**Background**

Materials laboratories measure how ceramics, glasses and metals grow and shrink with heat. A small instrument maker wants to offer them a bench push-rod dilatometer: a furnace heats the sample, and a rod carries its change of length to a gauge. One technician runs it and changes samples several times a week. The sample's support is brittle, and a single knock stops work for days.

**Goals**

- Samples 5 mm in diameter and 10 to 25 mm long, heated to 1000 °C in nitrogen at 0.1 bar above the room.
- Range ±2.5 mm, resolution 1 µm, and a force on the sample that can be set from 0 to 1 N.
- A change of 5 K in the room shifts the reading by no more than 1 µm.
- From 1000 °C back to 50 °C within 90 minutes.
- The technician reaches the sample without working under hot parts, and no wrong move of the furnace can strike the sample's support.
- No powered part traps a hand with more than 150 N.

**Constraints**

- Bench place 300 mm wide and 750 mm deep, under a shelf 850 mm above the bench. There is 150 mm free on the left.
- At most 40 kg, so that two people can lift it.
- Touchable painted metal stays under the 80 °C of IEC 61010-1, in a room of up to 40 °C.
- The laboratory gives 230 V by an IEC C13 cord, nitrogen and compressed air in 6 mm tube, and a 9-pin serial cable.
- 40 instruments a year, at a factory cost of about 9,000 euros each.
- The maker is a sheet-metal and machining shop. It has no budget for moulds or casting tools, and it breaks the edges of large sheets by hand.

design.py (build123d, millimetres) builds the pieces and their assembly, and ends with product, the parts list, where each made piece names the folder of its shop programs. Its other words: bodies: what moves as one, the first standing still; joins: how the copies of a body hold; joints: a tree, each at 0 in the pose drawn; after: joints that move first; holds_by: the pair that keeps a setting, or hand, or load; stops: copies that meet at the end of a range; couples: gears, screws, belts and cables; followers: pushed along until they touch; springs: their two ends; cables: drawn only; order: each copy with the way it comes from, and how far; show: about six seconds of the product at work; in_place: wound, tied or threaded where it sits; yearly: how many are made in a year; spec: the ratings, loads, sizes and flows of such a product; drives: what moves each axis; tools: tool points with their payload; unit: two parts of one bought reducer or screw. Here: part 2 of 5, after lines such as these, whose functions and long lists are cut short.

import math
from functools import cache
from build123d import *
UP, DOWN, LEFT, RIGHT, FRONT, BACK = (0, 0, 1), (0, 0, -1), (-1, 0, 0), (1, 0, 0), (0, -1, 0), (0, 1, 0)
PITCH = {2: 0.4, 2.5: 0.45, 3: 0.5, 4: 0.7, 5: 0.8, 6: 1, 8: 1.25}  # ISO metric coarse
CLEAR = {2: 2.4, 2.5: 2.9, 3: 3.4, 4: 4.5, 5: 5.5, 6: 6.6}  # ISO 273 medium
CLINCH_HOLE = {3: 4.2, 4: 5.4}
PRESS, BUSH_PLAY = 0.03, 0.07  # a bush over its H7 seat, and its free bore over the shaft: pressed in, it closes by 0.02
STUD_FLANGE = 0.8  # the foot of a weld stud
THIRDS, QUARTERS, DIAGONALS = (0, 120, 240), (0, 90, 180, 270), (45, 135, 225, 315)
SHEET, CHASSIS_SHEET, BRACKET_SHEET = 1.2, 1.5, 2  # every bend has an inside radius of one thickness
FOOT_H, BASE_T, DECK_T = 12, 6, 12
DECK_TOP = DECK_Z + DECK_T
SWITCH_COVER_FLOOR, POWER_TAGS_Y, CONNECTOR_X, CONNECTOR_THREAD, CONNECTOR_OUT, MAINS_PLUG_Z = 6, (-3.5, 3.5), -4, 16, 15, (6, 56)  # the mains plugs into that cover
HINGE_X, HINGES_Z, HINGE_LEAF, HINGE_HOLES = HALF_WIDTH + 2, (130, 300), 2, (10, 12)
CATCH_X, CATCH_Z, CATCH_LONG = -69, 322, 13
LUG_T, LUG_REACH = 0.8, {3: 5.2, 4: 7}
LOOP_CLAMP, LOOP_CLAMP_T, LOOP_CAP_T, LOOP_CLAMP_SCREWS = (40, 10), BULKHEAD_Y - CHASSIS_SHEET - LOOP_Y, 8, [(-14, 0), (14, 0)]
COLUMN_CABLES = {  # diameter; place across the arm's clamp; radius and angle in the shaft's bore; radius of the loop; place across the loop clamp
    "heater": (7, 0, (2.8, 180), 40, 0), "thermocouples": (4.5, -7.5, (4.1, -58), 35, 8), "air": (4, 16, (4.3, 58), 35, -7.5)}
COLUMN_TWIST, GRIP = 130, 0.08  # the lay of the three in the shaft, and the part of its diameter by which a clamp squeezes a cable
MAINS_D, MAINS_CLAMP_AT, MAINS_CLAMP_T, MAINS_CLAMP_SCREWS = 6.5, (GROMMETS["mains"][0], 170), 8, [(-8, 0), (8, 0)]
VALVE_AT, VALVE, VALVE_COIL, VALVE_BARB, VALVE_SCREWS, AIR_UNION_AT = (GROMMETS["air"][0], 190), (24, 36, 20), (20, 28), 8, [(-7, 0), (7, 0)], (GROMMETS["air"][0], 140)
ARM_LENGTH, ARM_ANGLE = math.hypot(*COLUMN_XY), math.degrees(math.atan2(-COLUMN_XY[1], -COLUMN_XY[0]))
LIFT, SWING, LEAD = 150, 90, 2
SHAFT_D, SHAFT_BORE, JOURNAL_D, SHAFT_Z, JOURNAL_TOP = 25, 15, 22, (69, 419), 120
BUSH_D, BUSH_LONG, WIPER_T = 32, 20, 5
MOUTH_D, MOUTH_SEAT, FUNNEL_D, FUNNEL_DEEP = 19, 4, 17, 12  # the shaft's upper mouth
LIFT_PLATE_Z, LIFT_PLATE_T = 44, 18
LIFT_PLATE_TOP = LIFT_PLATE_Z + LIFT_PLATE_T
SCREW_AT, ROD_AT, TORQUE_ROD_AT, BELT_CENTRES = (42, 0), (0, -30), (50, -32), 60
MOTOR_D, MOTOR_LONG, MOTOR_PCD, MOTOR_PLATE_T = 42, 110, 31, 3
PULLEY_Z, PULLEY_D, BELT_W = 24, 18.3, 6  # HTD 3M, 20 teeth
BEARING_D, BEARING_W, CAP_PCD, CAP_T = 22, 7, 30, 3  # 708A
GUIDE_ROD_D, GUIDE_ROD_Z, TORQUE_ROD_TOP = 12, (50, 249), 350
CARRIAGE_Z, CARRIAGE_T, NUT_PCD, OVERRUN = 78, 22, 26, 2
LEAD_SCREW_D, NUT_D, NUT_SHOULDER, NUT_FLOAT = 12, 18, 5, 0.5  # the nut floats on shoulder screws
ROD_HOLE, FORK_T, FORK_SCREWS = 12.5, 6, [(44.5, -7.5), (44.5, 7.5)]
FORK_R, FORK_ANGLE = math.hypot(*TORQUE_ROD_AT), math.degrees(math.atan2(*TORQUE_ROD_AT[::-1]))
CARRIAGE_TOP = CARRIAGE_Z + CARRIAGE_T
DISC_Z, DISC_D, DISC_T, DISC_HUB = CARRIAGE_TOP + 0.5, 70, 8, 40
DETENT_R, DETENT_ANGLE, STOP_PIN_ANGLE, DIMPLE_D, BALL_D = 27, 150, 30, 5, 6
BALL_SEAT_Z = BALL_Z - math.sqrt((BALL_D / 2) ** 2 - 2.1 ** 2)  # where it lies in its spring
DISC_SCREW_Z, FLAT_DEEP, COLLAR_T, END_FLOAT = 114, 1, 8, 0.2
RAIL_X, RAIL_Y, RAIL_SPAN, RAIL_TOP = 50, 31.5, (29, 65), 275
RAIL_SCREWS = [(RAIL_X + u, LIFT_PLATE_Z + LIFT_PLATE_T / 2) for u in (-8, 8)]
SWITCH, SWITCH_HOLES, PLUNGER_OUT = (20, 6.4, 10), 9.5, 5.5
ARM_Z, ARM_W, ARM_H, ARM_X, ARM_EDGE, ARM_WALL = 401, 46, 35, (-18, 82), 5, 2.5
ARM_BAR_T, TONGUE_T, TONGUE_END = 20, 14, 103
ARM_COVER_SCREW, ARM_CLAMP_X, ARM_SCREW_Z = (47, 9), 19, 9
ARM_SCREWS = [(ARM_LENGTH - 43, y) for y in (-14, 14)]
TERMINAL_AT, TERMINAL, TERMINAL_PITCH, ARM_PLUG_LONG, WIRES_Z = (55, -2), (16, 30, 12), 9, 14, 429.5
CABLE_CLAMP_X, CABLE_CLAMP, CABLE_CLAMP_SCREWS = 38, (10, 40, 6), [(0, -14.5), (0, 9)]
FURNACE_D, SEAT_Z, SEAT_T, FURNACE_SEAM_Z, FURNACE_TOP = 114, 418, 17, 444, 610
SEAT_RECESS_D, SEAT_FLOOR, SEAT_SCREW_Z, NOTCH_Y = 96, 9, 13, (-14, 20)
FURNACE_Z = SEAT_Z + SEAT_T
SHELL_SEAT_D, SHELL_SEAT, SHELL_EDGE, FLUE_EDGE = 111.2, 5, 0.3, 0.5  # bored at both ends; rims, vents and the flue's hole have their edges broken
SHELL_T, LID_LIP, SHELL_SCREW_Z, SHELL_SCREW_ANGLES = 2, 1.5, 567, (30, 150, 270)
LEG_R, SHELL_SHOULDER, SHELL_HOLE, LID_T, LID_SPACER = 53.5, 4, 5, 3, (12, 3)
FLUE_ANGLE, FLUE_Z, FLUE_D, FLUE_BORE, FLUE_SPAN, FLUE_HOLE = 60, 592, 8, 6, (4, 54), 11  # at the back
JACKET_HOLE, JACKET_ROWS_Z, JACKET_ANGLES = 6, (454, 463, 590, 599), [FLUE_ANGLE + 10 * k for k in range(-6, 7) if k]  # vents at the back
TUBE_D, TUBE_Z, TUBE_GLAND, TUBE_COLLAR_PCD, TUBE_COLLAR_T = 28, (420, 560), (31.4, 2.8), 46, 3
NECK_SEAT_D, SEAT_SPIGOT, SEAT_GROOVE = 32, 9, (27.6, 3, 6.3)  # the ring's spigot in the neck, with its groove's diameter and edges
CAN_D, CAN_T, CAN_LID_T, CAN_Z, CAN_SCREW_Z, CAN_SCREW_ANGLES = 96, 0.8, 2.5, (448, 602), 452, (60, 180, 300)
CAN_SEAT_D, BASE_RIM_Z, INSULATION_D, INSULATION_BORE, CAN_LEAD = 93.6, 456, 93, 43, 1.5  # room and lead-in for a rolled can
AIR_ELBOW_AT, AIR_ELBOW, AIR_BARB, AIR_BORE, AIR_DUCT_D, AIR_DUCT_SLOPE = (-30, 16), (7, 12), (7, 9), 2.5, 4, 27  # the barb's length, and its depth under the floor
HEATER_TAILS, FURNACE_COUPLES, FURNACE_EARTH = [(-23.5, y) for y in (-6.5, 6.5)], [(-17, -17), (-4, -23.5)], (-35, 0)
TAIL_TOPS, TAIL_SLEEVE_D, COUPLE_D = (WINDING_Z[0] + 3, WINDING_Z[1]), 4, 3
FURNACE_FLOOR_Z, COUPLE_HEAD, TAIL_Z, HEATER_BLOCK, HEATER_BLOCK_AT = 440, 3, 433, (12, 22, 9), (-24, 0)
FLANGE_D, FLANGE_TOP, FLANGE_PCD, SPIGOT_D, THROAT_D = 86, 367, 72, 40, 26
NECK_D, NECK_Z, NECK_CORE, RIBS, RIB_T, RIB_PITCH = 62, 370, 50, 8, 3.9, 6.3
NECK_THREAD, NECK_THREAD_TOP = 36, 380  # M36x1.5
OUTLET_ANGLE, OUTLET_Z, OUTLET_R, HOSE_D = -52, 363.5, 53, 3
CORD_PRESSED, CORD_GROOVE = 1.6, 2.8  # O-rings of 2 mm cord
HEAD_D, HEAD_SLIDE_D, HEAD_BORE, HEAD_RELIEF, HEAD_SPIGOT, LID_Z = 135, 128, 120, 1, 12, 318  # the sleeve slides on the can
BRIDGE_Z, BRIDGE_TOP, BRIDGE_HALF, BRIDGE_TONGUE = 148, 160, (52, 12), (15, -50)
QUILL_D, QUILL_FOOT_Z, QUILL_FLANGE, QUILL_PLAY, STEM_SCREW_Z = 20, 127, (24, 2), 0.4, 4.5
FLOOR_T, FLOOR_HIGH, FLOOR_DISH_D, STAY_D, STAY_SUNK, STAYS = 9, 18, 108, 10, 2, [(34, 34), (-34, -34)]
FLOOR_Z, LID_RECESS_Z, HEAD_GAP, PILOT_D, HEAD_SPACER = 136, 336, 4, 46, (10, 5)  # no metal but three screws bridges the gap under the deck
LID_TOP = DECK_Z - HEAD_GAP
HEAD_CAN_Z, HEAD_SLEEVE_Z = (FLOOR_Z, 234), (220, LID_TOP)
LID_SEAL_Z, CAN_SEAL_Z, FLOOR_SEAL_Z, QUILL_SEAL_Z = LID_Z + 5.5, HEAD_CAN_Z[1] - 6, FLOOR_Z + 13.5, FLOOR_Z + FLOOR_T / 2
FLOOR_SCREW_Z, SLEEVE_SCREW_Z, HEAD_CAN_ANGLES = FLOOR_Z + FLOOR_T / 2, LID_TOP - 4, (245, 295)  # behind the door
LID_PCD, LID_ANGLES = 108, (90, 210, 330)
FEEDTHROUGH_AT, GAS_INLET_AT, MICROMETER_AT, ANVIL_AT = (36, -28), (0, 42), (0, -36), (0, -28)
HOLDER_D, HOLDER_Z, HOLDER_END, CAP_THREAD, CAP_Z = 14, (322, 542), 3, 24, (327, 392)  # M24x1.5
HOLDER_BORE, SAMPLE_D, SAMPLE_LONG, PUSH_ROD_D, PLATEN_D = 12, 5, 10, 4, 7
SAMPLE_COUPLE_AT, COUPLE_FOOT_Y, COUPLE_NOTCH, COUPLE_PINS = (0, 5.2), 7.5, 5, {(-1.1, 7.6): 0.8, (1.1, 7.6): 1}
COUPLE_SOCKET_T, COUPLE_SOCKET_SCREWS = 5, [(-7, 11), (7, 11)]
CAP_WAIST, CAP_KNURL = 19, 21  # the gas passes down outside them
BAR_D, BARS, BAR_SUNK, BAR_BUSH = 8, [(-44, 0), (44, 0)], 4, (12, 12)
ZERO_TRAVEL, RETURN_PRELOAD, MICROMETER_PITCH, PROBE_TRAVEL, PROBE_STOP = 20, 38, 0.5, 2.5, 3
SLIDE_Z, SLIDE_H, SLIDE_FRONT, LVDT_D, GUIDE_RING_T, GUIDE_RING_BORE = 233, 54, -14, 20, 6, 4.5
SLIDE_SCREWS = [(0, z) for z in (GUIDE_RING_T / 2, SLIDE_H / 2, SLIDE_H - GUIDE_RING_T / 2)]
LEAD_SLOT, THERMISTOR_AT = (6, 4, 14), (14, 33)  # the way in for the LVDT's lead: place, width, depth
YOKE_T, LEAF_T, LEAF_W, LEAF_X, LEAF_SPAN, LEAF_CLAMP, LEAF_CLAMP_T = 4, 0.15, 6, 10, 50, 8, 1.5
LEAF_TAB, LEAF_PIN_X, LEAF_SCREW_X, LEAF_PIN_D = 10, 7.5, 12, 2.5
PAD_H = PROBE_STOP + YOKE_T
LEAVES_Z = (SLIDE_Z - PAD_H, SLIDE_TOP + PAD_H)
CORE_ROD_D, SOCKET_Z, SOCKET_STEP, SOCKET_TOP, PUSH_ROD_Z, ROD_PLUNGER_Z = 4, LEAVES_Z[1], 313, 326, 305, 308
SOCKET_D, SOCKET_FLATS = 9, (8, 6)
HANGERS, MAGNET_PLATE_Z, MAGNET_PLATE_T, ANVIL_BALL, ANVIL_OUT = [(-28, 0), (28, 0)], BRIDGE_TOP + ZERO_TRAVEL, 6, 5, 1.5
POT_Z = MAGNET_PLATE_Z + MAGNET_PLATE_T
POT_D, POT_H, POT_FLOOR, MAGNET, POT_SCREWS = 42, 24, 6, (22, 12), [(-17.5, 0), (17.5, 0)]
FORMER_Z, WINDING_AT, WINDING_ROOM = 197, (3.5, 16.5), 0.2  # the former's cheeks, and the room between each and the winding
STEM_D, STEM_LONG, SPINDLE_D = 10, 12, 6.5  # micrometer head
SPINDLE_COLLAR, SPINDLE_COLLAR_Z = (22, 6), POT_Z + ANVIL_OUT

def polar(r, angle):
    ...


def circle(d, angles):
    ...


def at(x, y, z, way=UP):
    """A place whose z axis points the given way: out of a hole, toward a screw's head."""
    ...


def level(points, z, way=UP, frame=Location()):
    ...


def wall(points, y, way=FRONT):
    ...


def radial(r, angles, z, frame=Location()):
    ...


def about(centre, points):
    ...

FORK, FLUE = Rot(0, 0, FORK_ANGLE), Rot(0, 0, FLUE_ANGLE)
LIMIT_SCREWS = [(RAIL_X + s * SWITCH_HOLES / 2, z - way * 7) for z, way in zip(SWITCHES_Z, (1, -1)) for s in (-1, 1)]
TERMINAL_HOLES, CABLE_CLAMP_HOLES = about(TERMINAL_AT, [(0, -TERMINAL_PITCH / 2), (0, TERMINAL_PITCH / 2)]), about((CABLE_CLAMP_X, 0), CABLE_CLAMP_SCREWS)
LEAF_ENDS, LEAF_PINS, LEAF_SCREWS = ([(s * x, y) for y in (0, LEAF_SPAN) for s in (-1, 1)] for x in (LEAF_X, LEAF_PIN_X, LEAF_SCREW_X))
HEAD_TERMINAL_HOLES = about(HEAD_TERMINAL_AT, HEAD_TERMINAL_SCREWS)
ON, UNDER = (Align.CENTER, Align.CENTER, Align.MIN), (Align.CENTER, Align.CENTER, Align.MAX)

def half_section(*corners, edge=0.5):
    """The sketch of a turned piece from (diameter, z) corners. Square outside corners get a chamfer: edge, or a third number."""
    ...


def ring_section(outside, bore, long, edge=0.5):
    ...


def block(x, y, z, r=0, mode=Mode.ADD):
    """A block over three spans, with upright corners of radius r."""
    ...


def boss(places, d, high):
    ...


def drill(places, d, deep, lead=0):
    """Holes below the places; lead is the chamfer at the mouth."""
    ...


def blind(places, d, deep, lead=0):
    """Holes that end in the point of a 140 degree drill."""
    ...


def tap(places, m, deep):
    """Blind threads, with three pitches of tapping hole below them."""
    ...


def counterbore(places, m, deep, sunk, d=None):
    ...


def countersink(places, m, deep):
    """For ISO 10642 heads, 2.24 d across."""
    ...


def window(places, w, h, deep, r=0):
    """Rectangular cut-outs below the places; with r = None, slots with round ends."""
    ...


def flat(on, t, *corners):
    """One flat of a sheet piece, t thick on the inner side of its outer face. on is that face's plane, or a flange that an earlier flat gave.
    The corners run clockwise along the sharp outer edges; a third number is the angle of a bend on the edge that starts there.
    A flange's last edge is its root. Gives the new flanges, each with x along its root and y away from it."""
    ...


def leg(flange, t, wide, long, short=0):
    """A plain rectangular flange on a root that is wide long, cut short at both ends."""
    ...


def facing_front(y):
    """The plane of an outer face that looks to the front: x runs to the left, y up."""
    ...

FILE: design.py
def make_lift_carriage():
    """The shaft is its only guide: rods and nut pass with room."""
    t = CARRIAGE_T
    with BuildPart() as part:
        block((-34, 62), (-43, 30), (0, t), 6)
        drill([at(0, 0, t)], 28, t)
        drill([at(0, 0, t)], 36.5, 1.5)
        drill(level([ROD_AT, TORQUE_ROD_AT], t), ROD_HOLE, t)
        drill([at(*SCREW_AT, t)], NUT_D + 3 * NUT_FLOAT, t)
        tap(level(FORK_SCREWS, t, UP, FORK), 3, 7)
        blind([at(*polar(DETENT_R, STOP_PIN_ANGLE), t)], 5.97, 10)
        drill([at(*polar(DETENT_R, DETENT_ANGLE), t)], BALL_D + 0.1, t)
        tap([at(*polar(DETENT_R, DETENT_ANGLE), 0, DOWN)], 8, 8)
        tap(level(about(SCREW_AT, circle(NUT_PCD, DIAGONALS)), 0, DOWN), 3, 8)
    return part.part


def make_torque_fork():
    """Its slot points at the column, so that it takes torque only."""
    with BuildPart() as part:
        block((39, FORK_R + 8), (-13, 13), (0, FORK_T), 2)
        window([at(FORK_R + 8, 0, FORK_T)], 31, GUIDE_ROD_D + 0.1, FORK_T, None)
        countersink(level(FORK_SCREWS, FORK_T), 3, FORK_T)
    return part.part


def make_swing_disc():
    """A notch for the guide rod, a slot for the stop pin, and a dimple at each end of the swing."""
    high = JOURNAL_TOP - DISC_Z
    with BuildPart() as part:
        revolve(half_section((JOURNAL_D + 0.03, 0), (DISC_D, 0), (DISC_D, DISC_T), (DISC_HUB, DISC_T), (DISC_HUB, high), (JOURNAL_D + 0.03, high)), Axis.Z)
        window([at(ROD_AT[0], ROD_AT[1] - 6, DISC_T)], GUIDE_ROD_D + 0.2, GUIDE_ROD_D + 13, DISC_T, None)
        with BuildSketch():
            SlotArc(Edge.make_circle(DETENT_R, start_angle=STOP_PIN_ANGLE, end_angle=STOP_PIN_ANGLE + SWING), 6.2)
        extrude(amount=DISC_T, mode=Mode.SUBTRACT)
        with Locations(*circle(2 * DETENT_R, (DETENT_ANGLE, DETENT_ANGLE + SWING))):
            Cone(DIMPLE_D / 2, 0, DIMPLE_D / 2, align=ON, mode=Mode.SUBTRACT)
        drill(radial(DISC_HUB / 2, [ARM_ANGLE - 90, ARM_ANGLE - 180], DISC_SCREW_Z - DISC_Z), 6, DISC_HUB / 2)  # M6
    return part.part


def make_detent_spring():
    with BuildPart() as part:
        revolve(ring_section(5.8, 4.2, BALL_SEAT_Z - CARRIAGE_Z - 6, 0), Axis.Z)
    return part.part


def make_switch_rail():
    """Carries both limit switches in slots; about the column."""
    t, (near, far), low = BRACKET_SHEET, RAIL_SPAN, LIFT_PLATE_Z + 1
    with BuildPart() as part:
        [edge] = flat(facing_front(RAIL_Y), t, (-far, low), (-far, RAIL_TOP), (-near, RAIL_TOP, 90), (-near, low))
        leg(edge, t, RAIL_TOP - low, 12)
        drill(wall(RAIL_SCREWS, RAIL_Y), CLEAR[4], t)
        window(wall(LIMIT_SCREWS, RAIL_Y), CLEAR[2], CLEAR[2] + 3, t, None)
    return part.part


# ================================================================ arm and furnace
def make_arm():
    """A slit clamp on the shaft, and a tongue under the seat ring. Only the tongue shows."""
    (rear, front), half, t, pad = ARM_X, ARM_W / 2 - ARM_WALL - 0.05, ARM_BAR_T, SEAT_Z - ARM_Z
    with BuildPart() as part:
        block((front + 0.5, TONGUE_END), (-ARM_W / 2, ARM_W / 2), (0, pad))
        block((front - 1, front + 6), (-ARM_W, ARM_W), (TONGUE_T, pad), mode=Mode.SUBTRACT)
        with BuildSketch() as plan:
            Polygon((rear + ARM_WALL + 0.3, -half), (front + 0.5, -half), (front + 0.5, half), (rear + ARM_WALL + 0.3, half), align=None)
            fillet(plan.vertices().group_by(Axis.X)[0], 6)
        extrude(amount=t)
        block((front - 3, front + 1), (-ARM_W, ARM_W), (TONGUE_T, t), mode=Mode.SUBTRACT)
        drill([at(0, 0, 0, DOWN)], SHAFT_D + 0.02, SHAFT_Z[1] - ARM_Z, 0.5)
        drill([at(0, 0, t)], SHAFT_D - 4, t)
        window([at(16, 0, t)], 32, 4.5, t, None)
        window([at(29.75, 12, t)], 4.5, 28.5, t, None)
        counterbore([at(ARM_CLAMP_X, half, ARM_SCREW_Z, BACK)], 5, half, 6)
        drill([at(ARM_CLAMP_X, 0, ARM_SCREW_Z, BACK)], 5, 13)  # M5
        drill([at(ARM_CLAMP_X, 0, ARM_SCREW_Z, BACK)], 5 - PITCH[5], half)
        drill([at(0, -half, ARM_SCREW_Z, FRONT)], 5, half)  # M5
        tap([at(ARM_COVER_SCREW[0], s * half, ARM_COVER_SCREW[1], (0, s, 0)) for s in (-1, 1)], 3, 7)
        tap(level(TERMINAL_HOLES, t), 2.5, 6)
        tap(level(CABLE_CLAMP_HOLES, t), 3, 9)
        counterbore(level(ARM_SCREWS, 0, DOWN), 4, pad, 5)  # tightened with the ring seated in the neck
    return part.part


def make_arm_cover():
    rear, front = ARM_X
    with BuildPart() as part:
        block((rear, front), (-ARM_W / 2, ARM_W / 2), (0, ARM_H))
        fillet([e for e in part.edges() if e.center().X < front - 1 and e.center().Z > 1], ARM_EDGE)
        block((rear + ARM_WALL, front + 10), (ARM_WALL - ARM_W / 2, ARM_W / 2 - ARM_WALL), (0, ARM_H - ARM_WALL), 5.5, Mode.SUBTRACT)
        drill([at(ARM_COVER_SCREW[0], s * ARM_W / 2, ARM_COVER_SCREW[1], (0, s, 0)) for s in (-1, 1)], CLEAR[3], ARM_WALL)
    return part.part


def channel(d):
    """The radius and the depth of the channel that a cable has in each half of its clamp."""
    return min(ball for ball in (4, 5, 8) if ball >= d) / 2, round(d * (1 - GRIP) / 2, 1)


def make_cable_clamp():
    """Two of them, screwed face to face, squeeze the furnace's cables and hose on the arm, so that lift and swing don't reach the socket. z = 0 is that face."""
    long, wide, high = CABLE_CLAMP
    with BuildPart() as part:
        block((-long / 2, long / 2), (-wide / 2, wide / 2), (0, high), 1)
        for d, y, *_ in COLUMN_CABLES.values():
            r, deep = channel(d)
            drill([at(long / 2, y, deep - r, RIGHT)], 2 * r, long)
        countersink(level(CABLE_CLAMP_SCREWS, high), 3, high)
    return part.part


def loop_clamp_half(high):
    """A block with a channel for each line. z = 0 is the face where the halves meet."""
    wide, long = LOOP_CLAMP
    block((-wide / 2, wide / 2), (-long / 2, long / 2), (0, high), 1)
    for d, *_, x in COLUMN_CABLES.values():
        r, deep = channel(d)
        drill([at(x, long / 2, deep - r, BACK)], 2 * r, long)


def make_loop_clamp():
    """Stands on the bulkhead, and takes the furnace's two cables and its hose side by side at the fixed end of their loop."""
    with BuildPart() as part:
        loop_clamp_half(LOOP_CLAMP_T)
        drill(level(LOOP_CLAMP_SCREWS, LOOP_CLAMP_T), CLEAR[3], LOOP_CLAMP_T)
    return part.part


def make_loop_clamp_cap():
    """Two screws from behind the bulkhead draw it on the loop clamp, and it squeezes the three lines."""
    with BuildPart() as part:
        loop_clamp_half(LOOP_CAP_T)
        drill(level(LOOP_CLAMP_SCREWS, LOOP_CAP_T), 3, LOOP_CAP_T)  # M3
    return part.part


def make_seat_ring():
    """Its spigot centres and seals in the neck; it carries the furnace and the protective tube."""
    seat, spigot, bore, guide = TUBE_Z[0] - SEAT_Z, NECK_SEAT_D - 0.2, TUBE_D - 4, TUBE_D + 0.4
    (root, upper, lower), (gland, deep) = SEAT_GROOVE, TUBE_GLAND
    with BuildPart() as part:
        revolve(half_section(
            (bore, -SEAT_SPIGOT), (spigot, -SEAT_SPIGOT, 1), (spigot, -lower, 0), (root, -lower), (root, -upper), (spigot, -upper, 0), (spigot, 0), (FURNACE_D, 0), (FURNACE_D, SEAT_T),
            (SEAT_RECESS_D, SEAT_T), (SEAT_RECESS_D, SEAT_FLOOR), (gland, SEAT_FLOOR, 0.3), (gland, SEAT_FLOOR - deep), (guide, SEAT_FLOOR - deep, 0), (guide, seat), (bore, seat, 0)), Axis.Z)
        block((-FURNACE_D, -40), NOTCH_Y, (SEAT_FLOOR, SEAT_T), mode=Mode.SUBTRACT)
        drill(radial(FURNACE_D / 2, THIRDS, SEAT_SCREW_Z), 3, 12)  # M3
        drill(level(about((-ARM_LENGTH, 0), ARM_SCREWS), SEAT_FLOOR), 4, SEAT_FLOOR)  # M4
        drill(level(circle(TUBE_COLLAR_PCD, THIRDS), SEAT_FLOOR), 3, SEAT_FLOOR)  # M3
    return part.part


def make_tube_collar():  # closes the gland round the protective tube
    with BuildPart() as part:
        revolve(ring_section(TUBE_COLLAR_PCD + 10, TUBE_D + 0.8, TUBE_COLLAR_T, 0), Axis.Z)
        drill(level(circle(TUBE_COLLAR_PCD, THIRDS), TUBE_COLLAR_T), CLEAR[3], TUBE_COLLAR_T)
    return part.part


def make_furnace_base():
    """The black ring under the shell's seam."""
    seam, floor, can, rim = (z - FURNACE_Z for z in (FURNACE_SEAM_Z, FURNACE_FLOOR_Z, CAN_Z[0], BASE_RIM_Z))
    low, inside, shell = SEAT_FLOOR + 0.5 - SEAT_T, 86, SHELL_SEAT_D - 0.3
    with BuildPart() as part:
        revolve(half_section(
            (inside, low), (SEAT_RECESS_D - 0.1, low), (SEAT_RECESS_D - 0.1, 0), (FURNACE_D, 0, 0.3), (FURNACE_D, seam, 0.4), (shell, seam), (shell, can), (CAN_SEAT_D, can), (CAN_SEAT_D, rim, CAN_LEAD),
            (inside, rim), (inside, seam), (TUBE_D + 4, seam), (TUBE_D + 4, floor), (inside, floor)), Axis.Z)
        block((-FURNACE_D, -35), NOTCH_Y, (low, 0), mode=Mode.SUBTRACT)
        drill(level(HEATER_TAILS, seam), TAIL_SLEEVE_D + 0.2, seam - floor)
        drill(level([HEATER_BLOCK_AT], seam), 2.5, seam - floor)  # M2.5
        drill(level([*FURNACE_COUPLES, AIR_ELBOW_AT], seam), 5, seam - floor)  # M5
        drill(level([FURNACE_EARTH], seam), 3, seam - floor)  # M3
        drill(radial(CAN_SEAT_D / 2, CAN_SCREW_ANGLES, CAN_SCREW_Z - FURNACE_Z), 3, 6)  # M3
    return part.part


def jacket_vents():
    return [place for z in JACKET_ROWS_Z for place in radial(FURNACE_D / 2, JACKET_ANGLES, z - FURNACE_SEAM_Z)]


def make_furnace_shell():
    """A vented jacket: air enters low, in the fan's stream, rises round the can and leaves under the lid. At 1000 C, in a room of 25 C, shell and lid stay near 52 C."""
    long, bore = FURNACE_TOP - LID_LIP - FURNACE_SEAM_Z, FURNACE_D - 2 * SHELL_T
    with BuildPart() as part:
        revolve(half_section(
            (SHELL_SEAT_D, 0), (FURNACE_D, 0), (FURNACE_D, long), (SHELL_SEAT_D, long), (SHELL_SEAT_D, long - SHELL_SEAT), (bore, long - SHELL_SEAT - 1),
            (bore, SHELL_SEAT + 1), (SHELL_SEAT_D, SHELL_SEAT), edge=SHELL_EDGE), Axis.Z)
        drill(radial(FURNACE_D / 2, SHELL_SCREW_ANGLES, SHELL_SCREW_Z - FURNACE_SEAM_Z), SHELL_HOLE, 5)
        drill(jacket_vents(), JACKET_HOLE, 5, SHELL_EDGE)
        drill(radial(FURNACE_D / 2, [FLUE_ANGLE], FLUE_Z - FURNACE_SEAM_Z), FLUE_HOLE, 5, FLUE_EDGE)
    return part.part


def make_furnace_lid():
    """z = 0 is the top of the furnace."""
    spigot = SHELL_SEAT_D - 0.3
    with BuildPart() as part:
        revolve(half_section((0, 0), (FURNACE_D, 0, 0.5), (FURNACE_D, -LID_LIP, 0), (spigot, -LID_LIP), (spigot, -5), (spigot - 6, -5), (spigot - 6, -LID_T), (0, -LID_T)), Axis.Z)
        countersink([at(0, 0, 0)], 3, LID_T)
    return part.part


def make_inner_can():  # rolled, with a welded seam
    with BuildPart() as part:
        revolve(ring_section(CAN_D, CAN_D - 2 * CAN_T, CAN_Z[1] - CAN_Z[0], 0), Axis.Z)
        drill(radial(CAN_D / 2, CAN_SCREW_ANGLES, CAN_SCREW_Z - CAN_Z[0]), CLEAR[3], 3)
        drill(radial(CAN_D / 2, [FLUE_ANGLE - ARM_ANGLE], FLUE_Z - CAN_Z[0]), FLUE_D + 1, 3)
    return part.part


def make_can_lid():
    """Closes the inner can. Its three legs stand clear of the shell, and carry the shoulder screws that keep it from turning."""
    t, wide = CAN_LID_T, 9
    down = CAN_Z[1] + t - SHELL_SCREW_Z
    with BuildPart() as part:
        boss([at(0, 0, 0)], CAN_D, t)
        for angle in SHELL_SCREW_ANGLES:
            [flange] = flat(Plane((0, 0, t), x_dir=(*polar(1, angle), 0), z_dir=DOWN), t, (40, -wide / 2), (40, wide / 2), (LEG_R, wide / 2, 90), (LEG_R, -wide / 2))
            leg(flange, t, wide, down + 6)
        drill([at(0, 0, t), *radial(LEG_R, SHELL_SCREW_ANGLES, t - down)], 3, t)  # M3
    return part.part


# ================================================================ neck
def make_base_flange():
    """z = 0 is the top of the deck. Spigot 40 g6; the gas leaves by the side port."""
    top, end, low = FLANGE_TOP - DECK_TOP, NECK_THREAD_TOP - DECK_TOP, LID_RECESS_Z + CORD_PRESSED - DECK_TOP
    relief = NECK_THREAD - 2.4
    with BuildPart() as part:
        revolve(half_section(
            (THROAT_D, low), (SPIGOT_D - 0.03, low), (SPIGOT_D - 0.03, 0), (FLANGE_D, 0), (FLANGE_D, top), (relief, top), (relief, top + 3), (NECK_THREAD, top + 3, 0),
            (NECK_THREAD, end, 1), (THROAT_D, end)), Axis.Z)
        counterbore(level(circle(FLANGE_PCD, QUARTERS), top), 4, top, 5)
        drill(radial(FLANGE_D / 2, [OUTLET_ANGLE], OUTLET_Z - DECK_TOP), HOSE_D, FLANGE_D / 2)
    return part.part


def make_bright_ring():
    """Hides the flange's screws."""
    high = NECK_Z - FLANGE_TOP
    with BuildPart() as part:
        revolve(half_section((NECK_THREAD + 0.3, 0), (FLANGE_D - 2, 0, 0), (FLANGE_D - 2, 1), (NECK_D + 3, high), (NECK_THREAD + 0.3, high), edge=0.3), Axis.Z)
    return part.part


def make_neck():
    """Its ribs stand in the fan's stream and shed a part of the furnace's heat; the deck spreads the rest."""
    high, floor = SEAT_Z - NECK_Z, NECK_THREAD_TOP + CORD_PRESSED - NECK_Z
    step = high - SEAT_SPIGOT - 0.5
    with BuildPart() as part:
        revolve(half_section(
            (NECK_THREAD, 0), (NECK_CORE, 0, 0), (NECK_CORE, high, 0), (NECK_SEAT_D + 1.4, high), (NECK_SEAT_D, high - 2), (NECK_SEAT_D, step), (THROAT_D, step), (THROAT_D, floor),
            (NECK_THREAD + 0.6, floor), (NECK_THREAD + 0.6, floor - 4), (NECK_THREAD, floor - 4)), Axis.Z)
        with BuildSketch(Plane.XZ) as ribs:
            with Locations(*(((NECK_D + NECK_CORE) / 4, RIB_T / 2 + k * RIB_PITCH) for k in range(RIBS))):
                Rectangle((NECK_D - NECK_CORE) / 2, RIB_T)
            fillet(ribs.vertices().group_by(Axis.X)[-1], 1.5)
        revolve(axis=Axis.Z)
    return part.part


# ================================================================ measuring head
def cord_groove(bore, z, play=0.1):
    """The corners, from below, of the groove for a 2 mm cord at z, in a spigot that goes into that bore."""
    d, root, low, high = bore - play, bore - 2 * CORD_PRESSED, z - CORD_GROOVE / 2, z + CORD_GROOVE / 2
    return [(d, low, 0), (root, low), (root, high), (d, high, 0)]

def make_head_lid():
    """The one seat of holder and measuring train. z = 0 is its underside."""
    top, recess, seat = LID_TOP - LID_Z, LID_RECESS_Z - LID_Z, HOLDER_Z[0] - LID_Z
    spigot, rim = HEAD_SLIDE_D - 0.1, HEAD_SLIDE_D + HEAD_RELIEF - 0.1
    with BuildPart() as part:
        revolve(half_section(
            (HOLDER_BORE, 0, 0), (spigot, 0, 1), *cord_groove(HEAD_SLIDE_D, LID_SEAL_Z - LID_Z), (spigot, HEAD_SPIGOT - 0.5), (rim, HEAD_SPIGOT), (rim, top),
            (PILOT_D, top), (PILOT_D, recess), (CAP_THREAD, recess), (CAP_THREAD, seat + 7.5),
            (CAP_THREAD + 0.6, seat + 7.5), (CAP_THREAD + 0.6, seat + 4), (HOLDER_D + 6.4, seat + 4), (HOLDER_D + 6.4, seat), (HOLDER_BORE, seat, 0)), Axis.Z)
        window([at(0, 0, seat) * Pos(0, COUPLE_FOOT_Y / 2)], COUPLE_NOTCH, COUPLE_FOOT_Y + COUPLE_NOTCH, seat, None)  # for the thermocouple's foot
        tap(level(COUPLE_SOCKET_SCREWS, 0, DOWN), 2, 5)
        drill(level(circle(LID_PCD, LID_ANGLES), top), HEAD_SPACER[0] + 0.2, HEAD_SPACER[1] - HEAD_GAP)
        tap(level(circle(LID_PCD, LID_ANGLES), top), 5, 11)
        counterbore(level(BARS + STAYS, top), 4, top, 6, 10)
        drill(level(BARS, 0, DOWN), BAR_D + 0.02, BAR_SUNK, 0.5)
        drill(level(STAYS, 0, DOWN), STAY_D + 0.2, STAY_SUNK)
        tap(radial(rim / 2, HEAD_CAN_ANGLES, SLEEVE_SCREW_Z - LID_Z), 4, 8)
    return part.part


def make_head_pilot():
    """Centres the head in the deck and the flange in the head, and keeps their heat apart."""
    with BuildPart() as part:
        revolve(ring_section(PILOT_D - 0.04, SPIGOT_D + 0.02, DECK_TOP - LID_RECESS_Z - 0.2), Axis.Z)
    return part.part


def make_head_spacer():
    with BuildPart() as part:
        revolve(ring_section(HEAD_SPACER[0], CLEAR[5], HEAD_SPACER[1], 0.3), Axis.Z)
    return part.part


def make_head_sleeve():
    """The upper half of the gas wall. With all four screws of the wall out, it slides 104 down over the can and bares carriage, terminal, upper leaf and sockets behind the door."""
    long, relief = HEAD_SLEEVE_Z[1] - HEAD_SLEEVE_Z[0], HEAD_SLIDE_D + HEAD_RELIEF
    step = LID_Z + HEAD_SPIGOT - 1 - HEAD_SLEEVE_Z[0]
    with BuildPart() as part:
        revolve(half_section((HEAD_SLIDE_D, 0, 1), (HEAD_D, 0), (HEAD_D, long), (relief, long), (relief, step), (HEAD_SLIDE_D, step - 1.5)), Axis.Z)
        drill(radial(HEAD_D / 2, HEAD_CAN_ANGLES, SLEEVE_SCREW_Z - HEAD_SLEEVE_Z[0]), CLEAR[4], 5)
    return part.part


def make_head_can():
    """The lower half of the gas wall. With its two screws out, it slides 84 up into the sleeve and bares force coil, magnet, spindle collar and feedthrough. Relieved bores keep the screw holes off the O-rings."""
    long, d, relief = HEAD_CAN_Z[1] - HEAD_CAN_Z[0], HEAD_SLIDE_D - 0.1, HEAD_BORE + HEAD_RELIEF
    with BuildPart() as part:
        revolve(half_section(
            (relief, 0), (d, 0), *cord_groove(HEAD_SLIDE_D, CAN_SEAL_Z - HEAD_CAN_Z[0]), (d, long, 1), (HEAD_BORE, long), (HEAD_BORE, FLOOR_T + 2), (relief, FLOOR_T + 0.5)), Axis.Z)
        drill(radial(d / 2, HEAD_CAN_ANGLES, FLOOR_SCREW_Z - HEAD_CAN_Z[0]), CLEAR[4], 6)
    return part.part


def make_head_floor():
    """Bears the gas pressure and hangs on its own two stays; it touches the measuring frame only through the O-ring of the micrometer's quill. z = 0 is its underside."""
    spigot, rim = HEAD_BORE - 0.1, HEAD_BORE + HEAD_RELIEF - 0.1
    with BuildPart() as part:
        revolve(half_section(
            (0, 0), (rim, 0), (rim, FLOOR_T - 0.5), (spigot, FLOOR_T), *cord_groove(HEAD_BORE, FLOOR_SEAL_Z - FLOOR_Z), (spigot, FLOOR_HIGH, 1),
            (FLOOR_DISH_D, FLOOR_HIGH), (FLOOR_DISH_D, FLOOR_T), (0, FLOOR_T)), Axis.Z)
        drill(level([MICROMETER_AT], FLOOR_T), QUILL_D + QUILL_PLAY, FLOOR_T, 0.5)
        counterbore(level(STAYS, FLOOR_T), 4, FLOOR_T, STAY_SUNK, STAY_D + 0.2)
        drill(level([FEEDTHROUGH_AT], FLOOR_T), 12, FLOOR_T)  # M12x1
        drill(level([GAS_INLET_AT], FLOOR_T), 8, FLOOR_T)  # M8x1
        tap(radial(rim / 2, HEAD_CAN_ANGLES, FLOOR_SCREW_Z - FLOOR_Z), 4, 8)
    return part.part


def make_head_stay():
    long = LID_Z - FLOOR_Z - FLOOR_T + 2 * STAY_SUNK
    with BuildPart() as part:
        revolve(ring_section(STAY_D, 0, long), Axis.Z)
        tap([at(0, 0, long), at(0, 0, 0, DOWN)], 4, 10)
    return part.part


def make_head_bridge():
    """Closes the measuring frame under the two bars, inside the gas wall. Its tongue carries the micrometer."""
    (long, wide), (half, tip), t = BRIDGE_HALF, BRIDGE_TONGUE, BRIDGE_TOP - BRIDGE_Z
    with BuildPart() as part:
        with BuildSketch() as plan:
            Polygon((-long, wide), (-long, -wide), (-half, -wide), (-half, tip), (half, tip), (half, -wide), (long, -wide), (long, wide), align=None)
            fillet(plan.vertices(), 8)
        extrude(amount=t)
        drill(level([MICROMETER_AT], 0, DOWN), QUILL_D, t, 0.5)
        counterbore(level(BARS, 0, DOWN), 4, t, 4.2)
        drill(level(BARS, t), BAR_D + 0.02, BAR_SUNK, 0.5)
    return part.part


def make_micrometer_quill():
    """Pressed into the bridge, it reaches out through the floor. Its stepped bore takes the micrometer's stem and the spindle's O-ring; z = 0 is its foot."""
    (flange, t), seat, long = QUILL_FLANGE, BRIDGE_Z - QUILL_FOOT_Z, BRIDGE_TOP - 0.5 - QUILL_FOOT_Z
    d, stem, spindle, deep = QUILL_D - 0.1, STEM_D + 0.02, SPINDLE_D + 0.5, STEM_LONG + 2.6
    with BuildPart() as part:
        revolve(half_section(
            (stem, 0), (d, 0, 1), *cord_groove(QUILL_D + QUILL_PLAY, QUILL_SEAL_Z - QUILL_FOOT_Z, QUILL_PLAY + 0.1), (d, seat - t), (flange, seat - t), (flange, seat),
            (QUILL_D + PRESS, seat), (QUILL_D + PRESS, long), (spindle, long), (spindle, deep, 0), (stem, deep)), Axis.Z)
        drill(radial(d / 2, [270], STEM_SCREW_Z), 4, d / 2)  # M4
    return part.part


def make_spindle_collar():
    """Holds the sprung carriage down by its ball. If the rod meets the sample it leaves the ball, so the silica never bears more than the springs' 15 N."""
    d, t = SPINDLE_COLLAR
    with BuildPart() as part:
        revolve(ring_section(d, SPINDLE_D + 0.05, t), Axis.Z)
        drill(radial(d / 2, [270], t / 2), 3, d / 2)  # M3
    return part.part


def make_holder_cap():
    """Turned by hand before the neck goes on; it presses the holder's flange on its seat through an O-ring."""
    long = CAP_Z[1] - CAP_Z[0]
    with BuildPart() as part:
        revolve(half_section(
            (HOLDER_D + 1, 0), (HOLDER_D + 6, 0), (HOLDER_D + 6, 2.5), (CAP_THREAD, 2.5, 1), (CAP_THREAD, 10.5, 0), (CAP_WAIST, 10.5), (CAP_WAIST, long - 10),
            (CAP_KNURL, long - 10, 0), (CAP_KNURL, long), (HOLDER_D + 1, long)), Axis.Z)
    return part.part


def make_guide_bar():
    long = LID_Z - BRIDGE_TOP + 2 * BAR_SUNK
    with BuildPart() as part:
        revolve(ring_section(BAR_D, 0, long), Axis.Z)
        tap([at(0, 0, long), at(0, 0, 0, DOWN)], 4, 10)
    return part.part


def make_spring_guide():
    long = SLIDE_Z - ZERO_TRAVEL - BRIDGE_TOP - 1
    with BuildPart() as part:
        revolve(half_section((BAR_D + 0.2, 0), (16, 0), (16, 2), (11, 2), (11, long), (BAR_D + 0.2, long), edge=0.3), Axis.Z)
    return part.part


def make_return_spring():
    with BuildPart() as part:
        revolve(ring_section(14, 12, SLIDE_Z - BRIDGE_TOP - 2, 0), Axis.Z)
    return part.part


def make_measuring_carriage():
    """Carries the LVDT, the roots of the leaf springs and, on two hangers, the magnet."""
    h, end = SLIDE_H, LEAF_SPAN + LEAF_CLAMP / 2
    with BuildPart() as part:
        with BuildSketch() as plan:
            Polygon((-54, SLIDE_FRONT), (54, SLIDE_FRONT), (54, 14), (15, 14), (15, end), (-15, end), (-15, 14), (-54, 14), align=None)
            fillet([v for v in plan.vertices() if v.Y < end - 1], 8.5)
        extrude(amount=h)
        block((-15, 15), (end - LEAF_CLAMP, end), (-PAD_H, h + PAD_H))
        drill([at(0, 0, h)], LVDT_D, h, 0.5)
        drill(level(BARS, h), BAR_BUSH[0], h, 0.5)
        drill([at(0, 29, h)], 20, h)
        tap(level(LEAF_SCREWS[2:], h + PAD_H) + level(LEAF_SCREWS[2:], -PAD_H, DOWN), 2.5, 6)
        blind(level(LEAF_PINS[2:], h + PAD_H) + level(LEAF_PINS[2:], -PAD_H, DOWN), LEAF_PIN_D - 0.02, 5)
        tap(level(HANGERS, 0, DOWN), 4, 9)
        window([at(LEAD_SLOT[0], SLIDE_FRONT, h)], LEAD_SLOT[1], 24, LEAD_SLOT[2], None)
        blind(wall([THERMISTOR_AT], SLIDE_FRONT), 2.1, 8)
        tap(wall(HEAD_TERMINAL_HOLES, SLIDE_FRONT), 2, 5)
        drill(wall(SLIDE_SCREWS, SLIDE_FRONT), 3, -SLIDE_FRONT)  # M3
    return part.part


def make_guide_ring():
    """Clear of the core rod, which the leaves draw 0.1 aside at full stroke; it bears only under a knock."""
    with BuildPart() as part:
        revolve(ring_section(LVDT_D - 0.04, GUIDE_RING_BORE, GUIDE_RING_T), Axis.Z)
    return part.part


def make_core_rod():
    """z = 0 is its lower shoulder; M3 at both ends."""
    long, d = SLIDE_H + 2 * PROBE_STOP, CORE_ROD_D
    with BuildPart() as part:
        revolve(half_section(
            (0, -10), (3, -10, 0.3), (3, -1.5), (2.3, -1.5), (2.3, 0), (d, 0), (d, long), (2.3, long), (2.3, long + 1.5), (3, long + 1.5), (3, long + 11, 0.3), (0, long + 11), edge=0), Axis.Z)
    return part.part


def make_yoke():
    half = LEAF_X + LEAF_TAB / 2
    with BuildPart() as part:
        block((-half, half), (-LEAF_CLAMP / 2, LEAF_CLAMP / 2), (0, YOKE_T), 1)
        drill([at(0, 0, YOKE_T)], 3.02, YOKE_T)
        drill(level(LEAF_PINS[:2], YOKE_T), LEAF_PIN_D - 0.02, YOKE_T)
        drill(level(LEAF_SCREWS[:2], YOKE_T), 2.5, YOKE_T)  # M2.5
    return part.part


def make_leaf_spring():
    """Two arms on one root, on four dowels; both leaves of a head are reamed in one stack."""
    tab, arm, end, root = LEAF_TAB / 2, LEAF_W / 2, LEAF_CLAMP / 2, LEAF_SPAN - LEAF_CLAMP / 2
    half = [(LEAF_X - arm, root), (LEAF_X - arm, end), (LEAF_X - tab, end), (LEAF_X - tab, -end), (LEAF_X + tab, -end), (LEAF_X + tab, end),
            (LEAF_X + arm, end), (LEAF_X + arm, root), (LEAF_X + tab, root), (LEAF_X + tab, root + LEAF_CLAMP)]
    with BuildPart() as part:
        with BuildSketch() as plan:
            Polygon(*half, *((-x, y) for x, y in half[::-1]), align=None)
            fillet(plan.vertices(), 0.8)
        extrude(amount=LEAF_T / 2, both=True)
        drill(level(LEAF_PINS, LEAF_T / 2), LEAF_PIN_D + 0.03, LEAF_T)
        drill(level(LEAF_SCREWS, LEAF_T / 2), CLEAR[2.5], LEAF_T)
    return part.part


def make_leaf_clamp():
    """The dowel keeps it from turning with its screw."""
    with BuildPart() as part:
        block((-LEAF_TAB / 2, LEAF_TAB / 2), (-LEAF_CLAMP / 2, LEAF_CLAMP / 2), (0, LEAF_CLAMP_T), 0.5)
        drill([at(LEAF_SCREW_X - LEAF_X, 0, LEAF_CLAMP_T)], CLEAR[2.5], LEAF_CLAMP_T)
        drill([at(LEAF_PIN_X - LEAF_X, 0, LEAF_CLAMP_T)], LEAF_PIN_D + 0.25, LEAF_CLAMP_T)
    return part.part


def make_rod_socket():
    """Clamps the upper yoke on the core rod. A sprung ball lays the push rod along the reamed bore, from which it pulls out upward."""
    long, step, bore, (across, high) = SOCKET_TOP - SOCKET_Z, SOCKET_STEP - SOCKET_Z, PUSH_ROD_D + 0.03, SOCKET_FLATS
    with BuildPart() as part:
        revolve(half_section((0, 0), (SOCKET_D, 0), (SOCKET_D, step), (6, step), (6, long), (0, long), edge=0.2), Axis.Z)
        drill([at(0, 0, long)], bore, SOCKET_TOP - PUSH_ROD_Z, 0.3)
        tap([at(0, 0, 0, DOWN)], 3, 7.5)
        drill(radial(SOCKET_D / 2, [270], ROD_PLUNGER_Z - SOCKET_Z), 3, SOCKET_D / 2)  # M3
        for s in (-1, 1):
            block((s * across / 2, s * SOCKET_D), (-SOCKET_D, SOCKET_D), (0, high), mode=Mode.SUBTRACT)
    return part.part


def make_coil_former():
    """Aluminium, so that it damps the rod. z = 0 is its lower rim."""
    top, (low, high), bore = LEAVES_Z[0] - FORMER_Z, WINDING_AT, MAGNET[0] + 1.5
    with BuildPart() as part:
        revolve(half_section(
            (bore, 0), (28.4, 0), (28.4, low), (25.2, low), (25.2, high), (28.4, high), (28.4, high + 1), (25.2, high + 1), (25.2, 19), (8, 19), (8, top), (3, top, 0), (3, top - 8), (2.5, top - 8),
            (2.5, 17.5), (bore, 17.5), edge=0), Axis.Z)
    return part.part


def make_magnet_pot():
    with BuildPart() as part:
        revolve(half_section((0, 0), (POT_D, 0), (POT_D, POT_H), (30, POT_H), (30, POT_FLOOR + 1), (MAGNET[0] + 0.1, POT_FLOOR + 1, 0.3), (MAGNET[0] + 0.1, POT_FLOOR), (0, POT_FLOOR)), Axis.Z)
        tap(level(POT_SCREWS, 0, DOWN), 3, 5)
    return part.part


def make_pole_piece():
    with BuildPart() as part:
        revolve(ring_section(MAGNET[0], 0, POT_H - POT_FLOOR - MAGNET[1], 0.3), Axis.Z)
    return part.part


def make_hanger():
    """Of steel, which balances the measuring loop."""
    with BuildPart() as part:
        revolve(ring_section(9, CLEAR[4], SLIDE_Z - POT_Z), Axis.Z)
    return part.part


def make_magnet_plate():
    """Its tongue carries the ball, and lets the micrometer's spindle through."""
    t, tip = MAGNET_PLATE_T, MICROMETER_AT[1] - 9
    with BuildPart() as part:
        with BuildSketch() as plan:
            Polygon((-35, 15), (-35, -15), (-11, -15), (-11, tip), (11, tip), (11, -15), (35, -15), (35, 15), align=None)
            fillet(plan.vertices(), 6)
        extrude(amount=t)
        countersink(level(POT_SCREWS, 0, DOWN), 3, t)
        counterbore(level(HANGERS, 0, DOWN), 4, t, 4.2)
        drill([at(*MICROMETER_AT, t)], SPINDLE_D + 1, t)
        drill([at(*ANVIL_AT, t)], ANVIL_BALL - 0.05, ANVIL_BALL - ANVIL_OUT)
    return part.part


CAP_HEAD = {2: (3.8, 1.5), 2.5: (4.5, 2), 3: (5.5, 2.5), 4: (7, 3), 5: (8.5, 4), 6: (10, 5), 8: (13, 6)}  # across, key
NUT = {"ISO4032 M2": (4, 1.6), "ISO4032 M3": (5.5, 2.4), "ISO4032 M4": (7, 3.2), "ISO4035 M8": (13, 4), "ISO4035 M8x1": (13, 4), "ISO7040 M8": (13, 9.2),
       "ISO4035 M10x0.75": (16, 5), "ISO4035 M12x1": (18, 6), "ISO4035 M16x1": (24, 8)}
WASHER = {4: (4.3, 9, 0.8), 5: (5.3, 10, 1), 8: (8.4, 16, 1.6)}


def hexagon(across, z0, z1, mode=Mode.ADD):
    with BuildSketch(Plane.XY.offset(z0)) as sketch:
        RegularPolygon(across / 2, 6, major_radius=False)
    extrude(sketch.sketch, amount=z1 - z0, mode=mode)


@cache
def make_standard(name):
    """A screw, nut, washer, pin, ball, magnet or O-ring by its standard name."""
    kind, size = name.split()
    d, long = ([float(v) for v in size.lstrip("M").split("x")] + [0])[:2]
    with BuildPart() as part:
        if kind == "ISO4762":
            across, key = CAP_HEAD[d]
            revolve(half_section((0, -long), (d, -long, 0.1 * d), (d, 0), (across, 0), (across, d, 0.1 * d), (0, d), edge=0), Axis.Z)
            hexagon(key, 0.45 * d, d, Mode.SUBTRACT)
        elif kind == "ISO7380":
            revolve(half_section((0, -long), (d, -long, 0.1 * d), (d, 0), (1.9 * d, 0), (1.9 * d, 0.08 * d), (1.7 * d, 0.23 * d), (1.3 * d, 0.42 * d), (0.8 * d, 0.55 * d), (0, 0.55 * d), edge=0), Axis.Z)
            hexagon(0.63 * d, 0.22 * d, d, Mode.SUBTRACT)
        elif kind == "ISO10642":
            revolve(half_section((0, -long), (d, -long, 0.1 * d), (d, -0.62 * d), (2.24 * d, 0), (0, 0), edge=0), Axis.Z)
            hexagon(0.63 * d, -0.44 * d, 0, Mode.SUBTRACT)
        elif kind == "ISO4026":
            revolve(half_section((0, -long), (d, -long, 0.1 * d), (d, 0), (0, 0), edge=0), Axis.Z)
            hexagon(d / 2, -0.39 * long, 0, Mode.SUBTRACT)
        elif name in NUT:
            hexagon(NUT[name][0], 0, NUT[name][1])
            drill([at(0, 0, 0, DOWN)], d, NUT[name][1])
        elif kind == "ISO7089":
            revolve(ring_section(WASHER[d][1], WASHER[d][0], WASHER[d][2], 0), Axis.Z)
        elif kind == "CLINCH":
            revolve(half_section((d, -0.9), (CLINCH_HOLE[d], -0.9), (CLINCH_HOLE[d], 0), (1.6 * d + 1.5, 0), (1.6 * d + 1.5, d / 2), (d, d / 2), edge=0), Axis.Z)
        elif kind == "STANDOFF":
            revolve(ring_section(CLINCH_HOLE[d], d, long, 0), Axis.Z)
        elif kind in ("ISO2338", "MAGNET"):
            revolve(ring_section(d, 0, long, 0.3), Axis.Z)
        elif kind == "BALL":
            Sphere(d / 2)
        elif kind == "ORING":
            Torus((d + long) / 2, long / 2)
    return part.part


def make_round(*corners, edge=0):
    """A bought piece that is round throughout."""
    with BuildPart() as part:
        revolve(half_section(*corners, edge=edge), Axis.Z)
    return part.part


def make_bush(bore, outside, long):  # sintered bronze, ISO 2795
    return make_round((bore + BUSH_PLAY, 0), (outside + PRESS, 0), (outside + PRESS, long), (bore + BUSH_PLAY, long), edge=0.3)


def make_swing_bush():
    return make_round((JOURNAL_D + BUSH_PLAY, -CARRIAGE_T - 0.5), (28 + PRESS, -CARRIAGE_T - 0.5), (28 + PRESS, -2), (36, -2), (36, 0), (JOURNAL_D + BUSH_PLAY, 0), edge=0.3)


def make_wiper():
    return make_round((SHAFT_D + 2, 0), (BUSH_D + 0.2, 0), (BUSH_D + 0.2, WIPER_T), (SHAFT_D, WIPER_T), (SHAFT_D, WIPER_T - 1))


def make_foot():
    return make_round((0, 0), (30, 0, 2), (32, FOOT_H), (8, FOOT_H), (8, FOOT_H + 10), (0, FOOT_H + 10))


def make_grommet():
    t = CHASSIS_SHEET
    return make_round((12, -t - 2), (21.5, -t - 2), (21.5, -t), (18, -t), (18, 0), (21.5, 0), (21.5, 2), (12, 2), edge=0.5)


def make_hose_grommet():
    return make_round((HOSE_D + 0.4, -SHEET - 0.8), (6.6, -SHEET - 0.8), (6.6, -SHEET), (5, -SHEET), (5, 0), (6.6, 0), (6.6, 0.6), (HOSE_D + 0.4, 0.6))


def make_weld_stud(m, long):  # ISO 13918 PT
    return make_round((0, 0), (m + 1.5, 0), (m + 1.5, STUD_FLANGE), (m, STUD_FLANGE), (m, long, 0.3), (0, long))


def make_shoulder_screw(d, long, m, thread, head):  # ISO 7379
    across, high = head
    with BuildPart() as part:
        revolve(half_section((0, -long - thread), (m, -long - thread, 0.1 * m), (m, -long), (d - 0.02, -long, 0.2), (d - 0.02, 0), (across, 0), (across, high, 0.3), (0, high), edge=0), Axis.Z)
        hexagon(d / 2, 0.4 * high, high, Mode.SUBTRACT)
    return part.part


def make_bonded_seal():
    """The screw bears on its steel ring; the rubber lip inside that seals."""
    return make_round((4, 0), (8, 0), (8, 1), (4, 1))


def make_cable_bush():
    """Rounds the mouth of the shaft's bore."""
    return make_round((SHAFT_BORE - 2, -2, 1.2), (20, -2, 0.5), (20, 0), (SHAFT_BORE + 0.05, 0), (SHAFT_BORE + 0.05, 8, 0.4), (SHAFT_BORE - 2, 8))


def make_mouth_bush():
    """Rounds the shaft's upper mouth; z = 0 lies on the shaft's end."""
    flange = SHAFT_D - 4.4
    return make_round((FUNNEL_D, -MOUTH_SEAT), (MOUTH_D + 0.05, -MOUTH_SEAT, 0.4), (MOUTH_D + 0.05, 0), (flange, 0), (flange, 1), (flange - 1, 1), (FUNNEL_D + 0.6, -0.5), (FUNNEL_D, -2))


def make_mains_clamp():
    """Presses the power switch's cable on the base plate."""
    with BuildPart() as part:
        block((-12, 12), (-5, 5), (0, MAINS_CLAMP_T), 2)
        block((-MAINS_D / 2 - 0.25, MAINS_D / 2 + 0.25), (-5, 5), (0, MAINS_D * (1 - GRIP)), mode=Mode.SUBTRACT)
        drill(level(MAINS_CLAMP_SCREWS, MAINS_CLAMP_T), CLEAR[3], MAINS_CLAMP_T)
    return part.part


def make_switch_connector():
    """M12 power, K-coded, IEC 61076-2-111, with pins; z = 0 lies on the switch cover."""
    with BuildPart() as part:
        boss([at(0, 0, -SWITCH_COVER_FLOOR)], CONNECTOR_THREAD, SWITCH_COVER_FLOOR)
        hexagon(18, 0, 4)
        boss([at(0, 0, 4)], 12, CONNECTOR_OUT - 4)
    return part.part


def make_mains_plug():
    """Its mate, with sockets, for it is the live side; about the connector's origin."""
    nut, end = MAINS_PLUG_Z
    return make_round((12, nut), (18, nut, 0.5), (18, nut + 13, 0.5), (15, nut + 13), (15, end - 12), (9, end), (0, end), (0, CONNECTOR_OUT), (12, CONNECTOR_OUT))


def make_air_valve():
    """It meters the cooling air, and is shut without current. z = 0 lies on the bulkhead; the air enters from below."""
    wide, long, high = VALVE
    with BuildPart() as part:
        block((-wide / 2, wide / 2), (-long / 2, long / 2), (0, high), 1)
        boss([at(0, 0, high)], *VALVE_COIL)
        boss([at(0, s * long / 2, high / 2, (0, s, 0)) for s in (-1, 1)], 3.2, VALVE_BARB)
        drill(level(VALVE_SCREWS, 0, DOWN), 3, 6)
    return part.part


def make_air_elbow():
    """It swivels on its M5 stud. z = 0 lies under the furnace's floor, and the barb points at the arm."""
    (side, high), (long, low), floor = AIR_ELBOW, AIR_BARB, FURNACE_SEAM_Z - FURNACE_FLOOR_Z
    with BuildPart() as part:
        block((-side / 2, side / 2), (-side / 2, side / 2), (-high, 0), 1)
        boss([at(0, 0, 0)], 5, floor)
        boss([at(-side / 2, 0, -low, LEFT)], 3.2, long)
        drill([at(0, 0, floor)], AIR_BORE, floor + low + 1.5)
        drill([at(-side / 2 - long, 0, -low, LEFT)], AIR_BORE - 0.3, side / 2 + long)
    return part.part


def make_lock_washer(m):
    """Its teeth bite through to bare metal."""
    with BuildPart() as part:
        revolve(ring_section(2 * m, m + 0.3, LUG_T, 0), Axis.Z)
        with PolarLocations(m - 0.1, 2 * m + 3):
            Box(1.4, 0.4, LUG_T, align=ON, mode=Mode.SUBTRACT)
    return part.part


def make_ring_lug(m):
    """A crimp lug for a screw of that size, its barrel bent upright."""
    reach = LUG_REACH[m]
    with BuildPart() as part:
        boss([at(0, 0, 0)], 2 * m, LUG_T)
        block((0, reach), (-1.5, 1.5), (0, LUG_T))
        boss([at(reach, 0, 0)], 3.6, 4)
        drill([at(0, 0, LUG_T)], m + 0.3, LUG_T)
    return part.part


def make_hinge_leaf(leaf):
    """Half of a 40 mm butt hinge about its pin; leaf 1 has the pin and the outer knuckles."""
    half, t = 20, HINGE_LEAF
    with BuildPart() as part:
        block((-t, 0), (leaf * 2.2, leaf * 15), (-half, half))
        for z0, z1 in [(-half, -7), (7, half)] if leaf > 0 else [(-6.9, 6.9)]:
            boss([at(0, 0, z0)], 2 * t, z1 - z0)
            block((-t, 0), (0, leaf * 3), (z0, z1))
        if leaf > 0:
            boss([at(0, 0, -7)], 2, 14)
        else:
            drill([at(0, 0, 7)], 2.1, 14)
        countersink([at(0, leaf * HINGE_HOLES[0], s * HINGE_HOLES[1], RIGHT) for s in (-1, 1)], 3, t)
    return part.part


def make_door_magnet():
    return make_round((4, 0), (16, 0), (16, CATCH_LONG), (0, CATCH_LONG), (0, 7), (4, 7), edge=0.3)


def make_push_switch(square, thread, long, poles=(0,)):
    """A square cap on a threaded body, with two solder tags at the place of each pole."""
    with BuildPart() as part:
        block((-square / 2, square / 2), (-square / 2, square / 2), (0, 2), 1.5)
        block((1 - square / 2, square / 2 - 1), (1 - square / 2, square / 2 - 1), (2, 5), 1.5)
        fillet(part.edges().group_by(Axis.Z)[-1], 0.8)
        boss([at(0, 0, -long)], thread, long)
        for x in (-thread / 4, thread / 4):
            for y in poles:
                block((x - 0.4, x + 0.4), (y - 1.4, y + 1.4), (-long - 5, -long))
    return part.part


def make_bearing_ring(inner):
    bore, outside = (8, 12.5) if inner else (17.5, BEARING_D)
    groove = [(outside, 2), (14.95, 2), (14.95, 5), (outside, 5)] if inner else [(bore, 5), (15.05, 5), (15.05, 2), (bore, 2)]
    return make_round((bore, 0), (outside, 0), *groove * inner, (outside, BEARING_W), (bore, BEARING_W), *groove * (not inner))


def make_lead_screw():
    """Tr12x2 with a machined end: its root, 9.5, leaves a full shoulder round the journal. z = 0 is the shoulder on the upper bearing."""
    top, low, thread = CARRIAGE_TOP + LIFT + 10 - LIFT_PLATE_TOP, PULLEY_Z - LIFT_PLATE_TOP, -LIFT_PLATE_T - 5
    with BuildPart() as part:
        revolve(half_section((0, low), (6, low), (6, thread), (8, thread), (8, 0), (LEAD_SCREW_D, 0, 0), (LEAD_SCREW_D, top), (0, top), edge=0.3), Axis.Z)
        block((-4, 4), (-4, -2.5), (low, thread - 1), mode=Mode.SUBTRACT)
    return part.part


def make_lead_nut():
    bore, flange = LEAD_SCREW_D + 0.1, NUT_SHOULDER - 0.1
    with BuildPart() as part:
        revolve(half_section((bore, -flange), (34, -flange), (34, 0), (NUT_D, 0), (NUT_D, 20), (bore, 20)), Axis.Z)
        drill(level(circle(NUT_PCD, DIAGONALS), 0), 4 + 2 * NUT_FLOAT, flange)
    return part.part


def make_gearmotor():
    with BuildPart() as part:
        revolve(half_section((6.1, -2), (16, -2), (16, 0), (MOTOR_D, 0), (MOTOR_D, 38), (MOTOR_D - 2, 38), (MOTOR_D - 2, MOTOR_LONG, 1.5), (0, MOTOR_LONG), (0, 15), (6.1, 15)), Axis.Z)
        drill(level(circle(MOTOR_PCD, DIAGONALS), 0, DOWN), 3, 7)
        for x in (-1.5, 1.5):
            block((x - 0.4, x + 0.4), (10, 13), (MOTOR_LONG, MOTOR_LONG + 5))
    return part.part


def make_gearmotor_shaft():
    low = PULLEY_Z - LIFT_PLATE_Z
    with BuildPart() as part:
        revolve(half_section((0, low), (6, low), (6, 15), (0, 15), edge=0.3), Axis.Z)
        block((-4, 4), (-4, -2.5), (low, -5), mode=Mode.SUBTRACT)
    return part.part


def make_pulley():
    with BuildPart() as part:
        revolve(half_section((6, 0), (23, 0), (23, 1), (PULLEY_D, 1), (PULLEY_D, 8), (23, 8), (23, 9), (15, 9), (15, 15), (6, 15), edge=0.3), Axis.Z)
        drill(radial(7.5, [270], 12), 3, 7.5)
    return part.part


def make_belt():
    with BuildPart() as part:
        with BuildSketch():
            SlotCenterToCenter(BELT_CENTRES, PULLEY_D + 2.4)
            SlotCenterToCenter(BELT_CENTRES, PULLEY_D, mode=Mode.SUBTRACT)
        extrude(amount=BELT_W)
    return part.part


def make_limit_switch():
    """z = 0 is the face that the plunger leaves."""
    long, wide, high = SWITCH
    with BuildPart() as part:
        block((-long / 2, long / 2), (-wide / 2, wide / 2), (-high, 0))
        drill([at(0, 0, 0)], 2.6, 6.5)
        drill(wall([(s * SWITCH_HOLES / 2, -7) for s in (-1, 1)], -wide / 2), 2.3, wide)
    return part.part


def make_limit_plunger():
    return make_round((0, -2.5), (2.5, -2.5), (2.5, PLUNGER_OUT, 0.5), (0, PLUNGER_OUT))


def make_arm_terminal():
    """The socket of the furnace's connector, keyed by its cut corner."""
    long, wide, high = TERMINAL
    with BuildPart() as part:
        block((-long / 2, long / 2), (-wide / 2, wide / 2), (0, high), 1)
        drill(level([(0, s * TERMINAL_PITCH / 2) for s in (-1, 1)], high), CLEAR[2.5], high)
        drill(level([(0, s * TERMINAL_PITCH / 2) for s in (-1, 1)], high), 4.8, 8)
        arm_plug_nose(Mode.SUBTRACT)
    return part.part
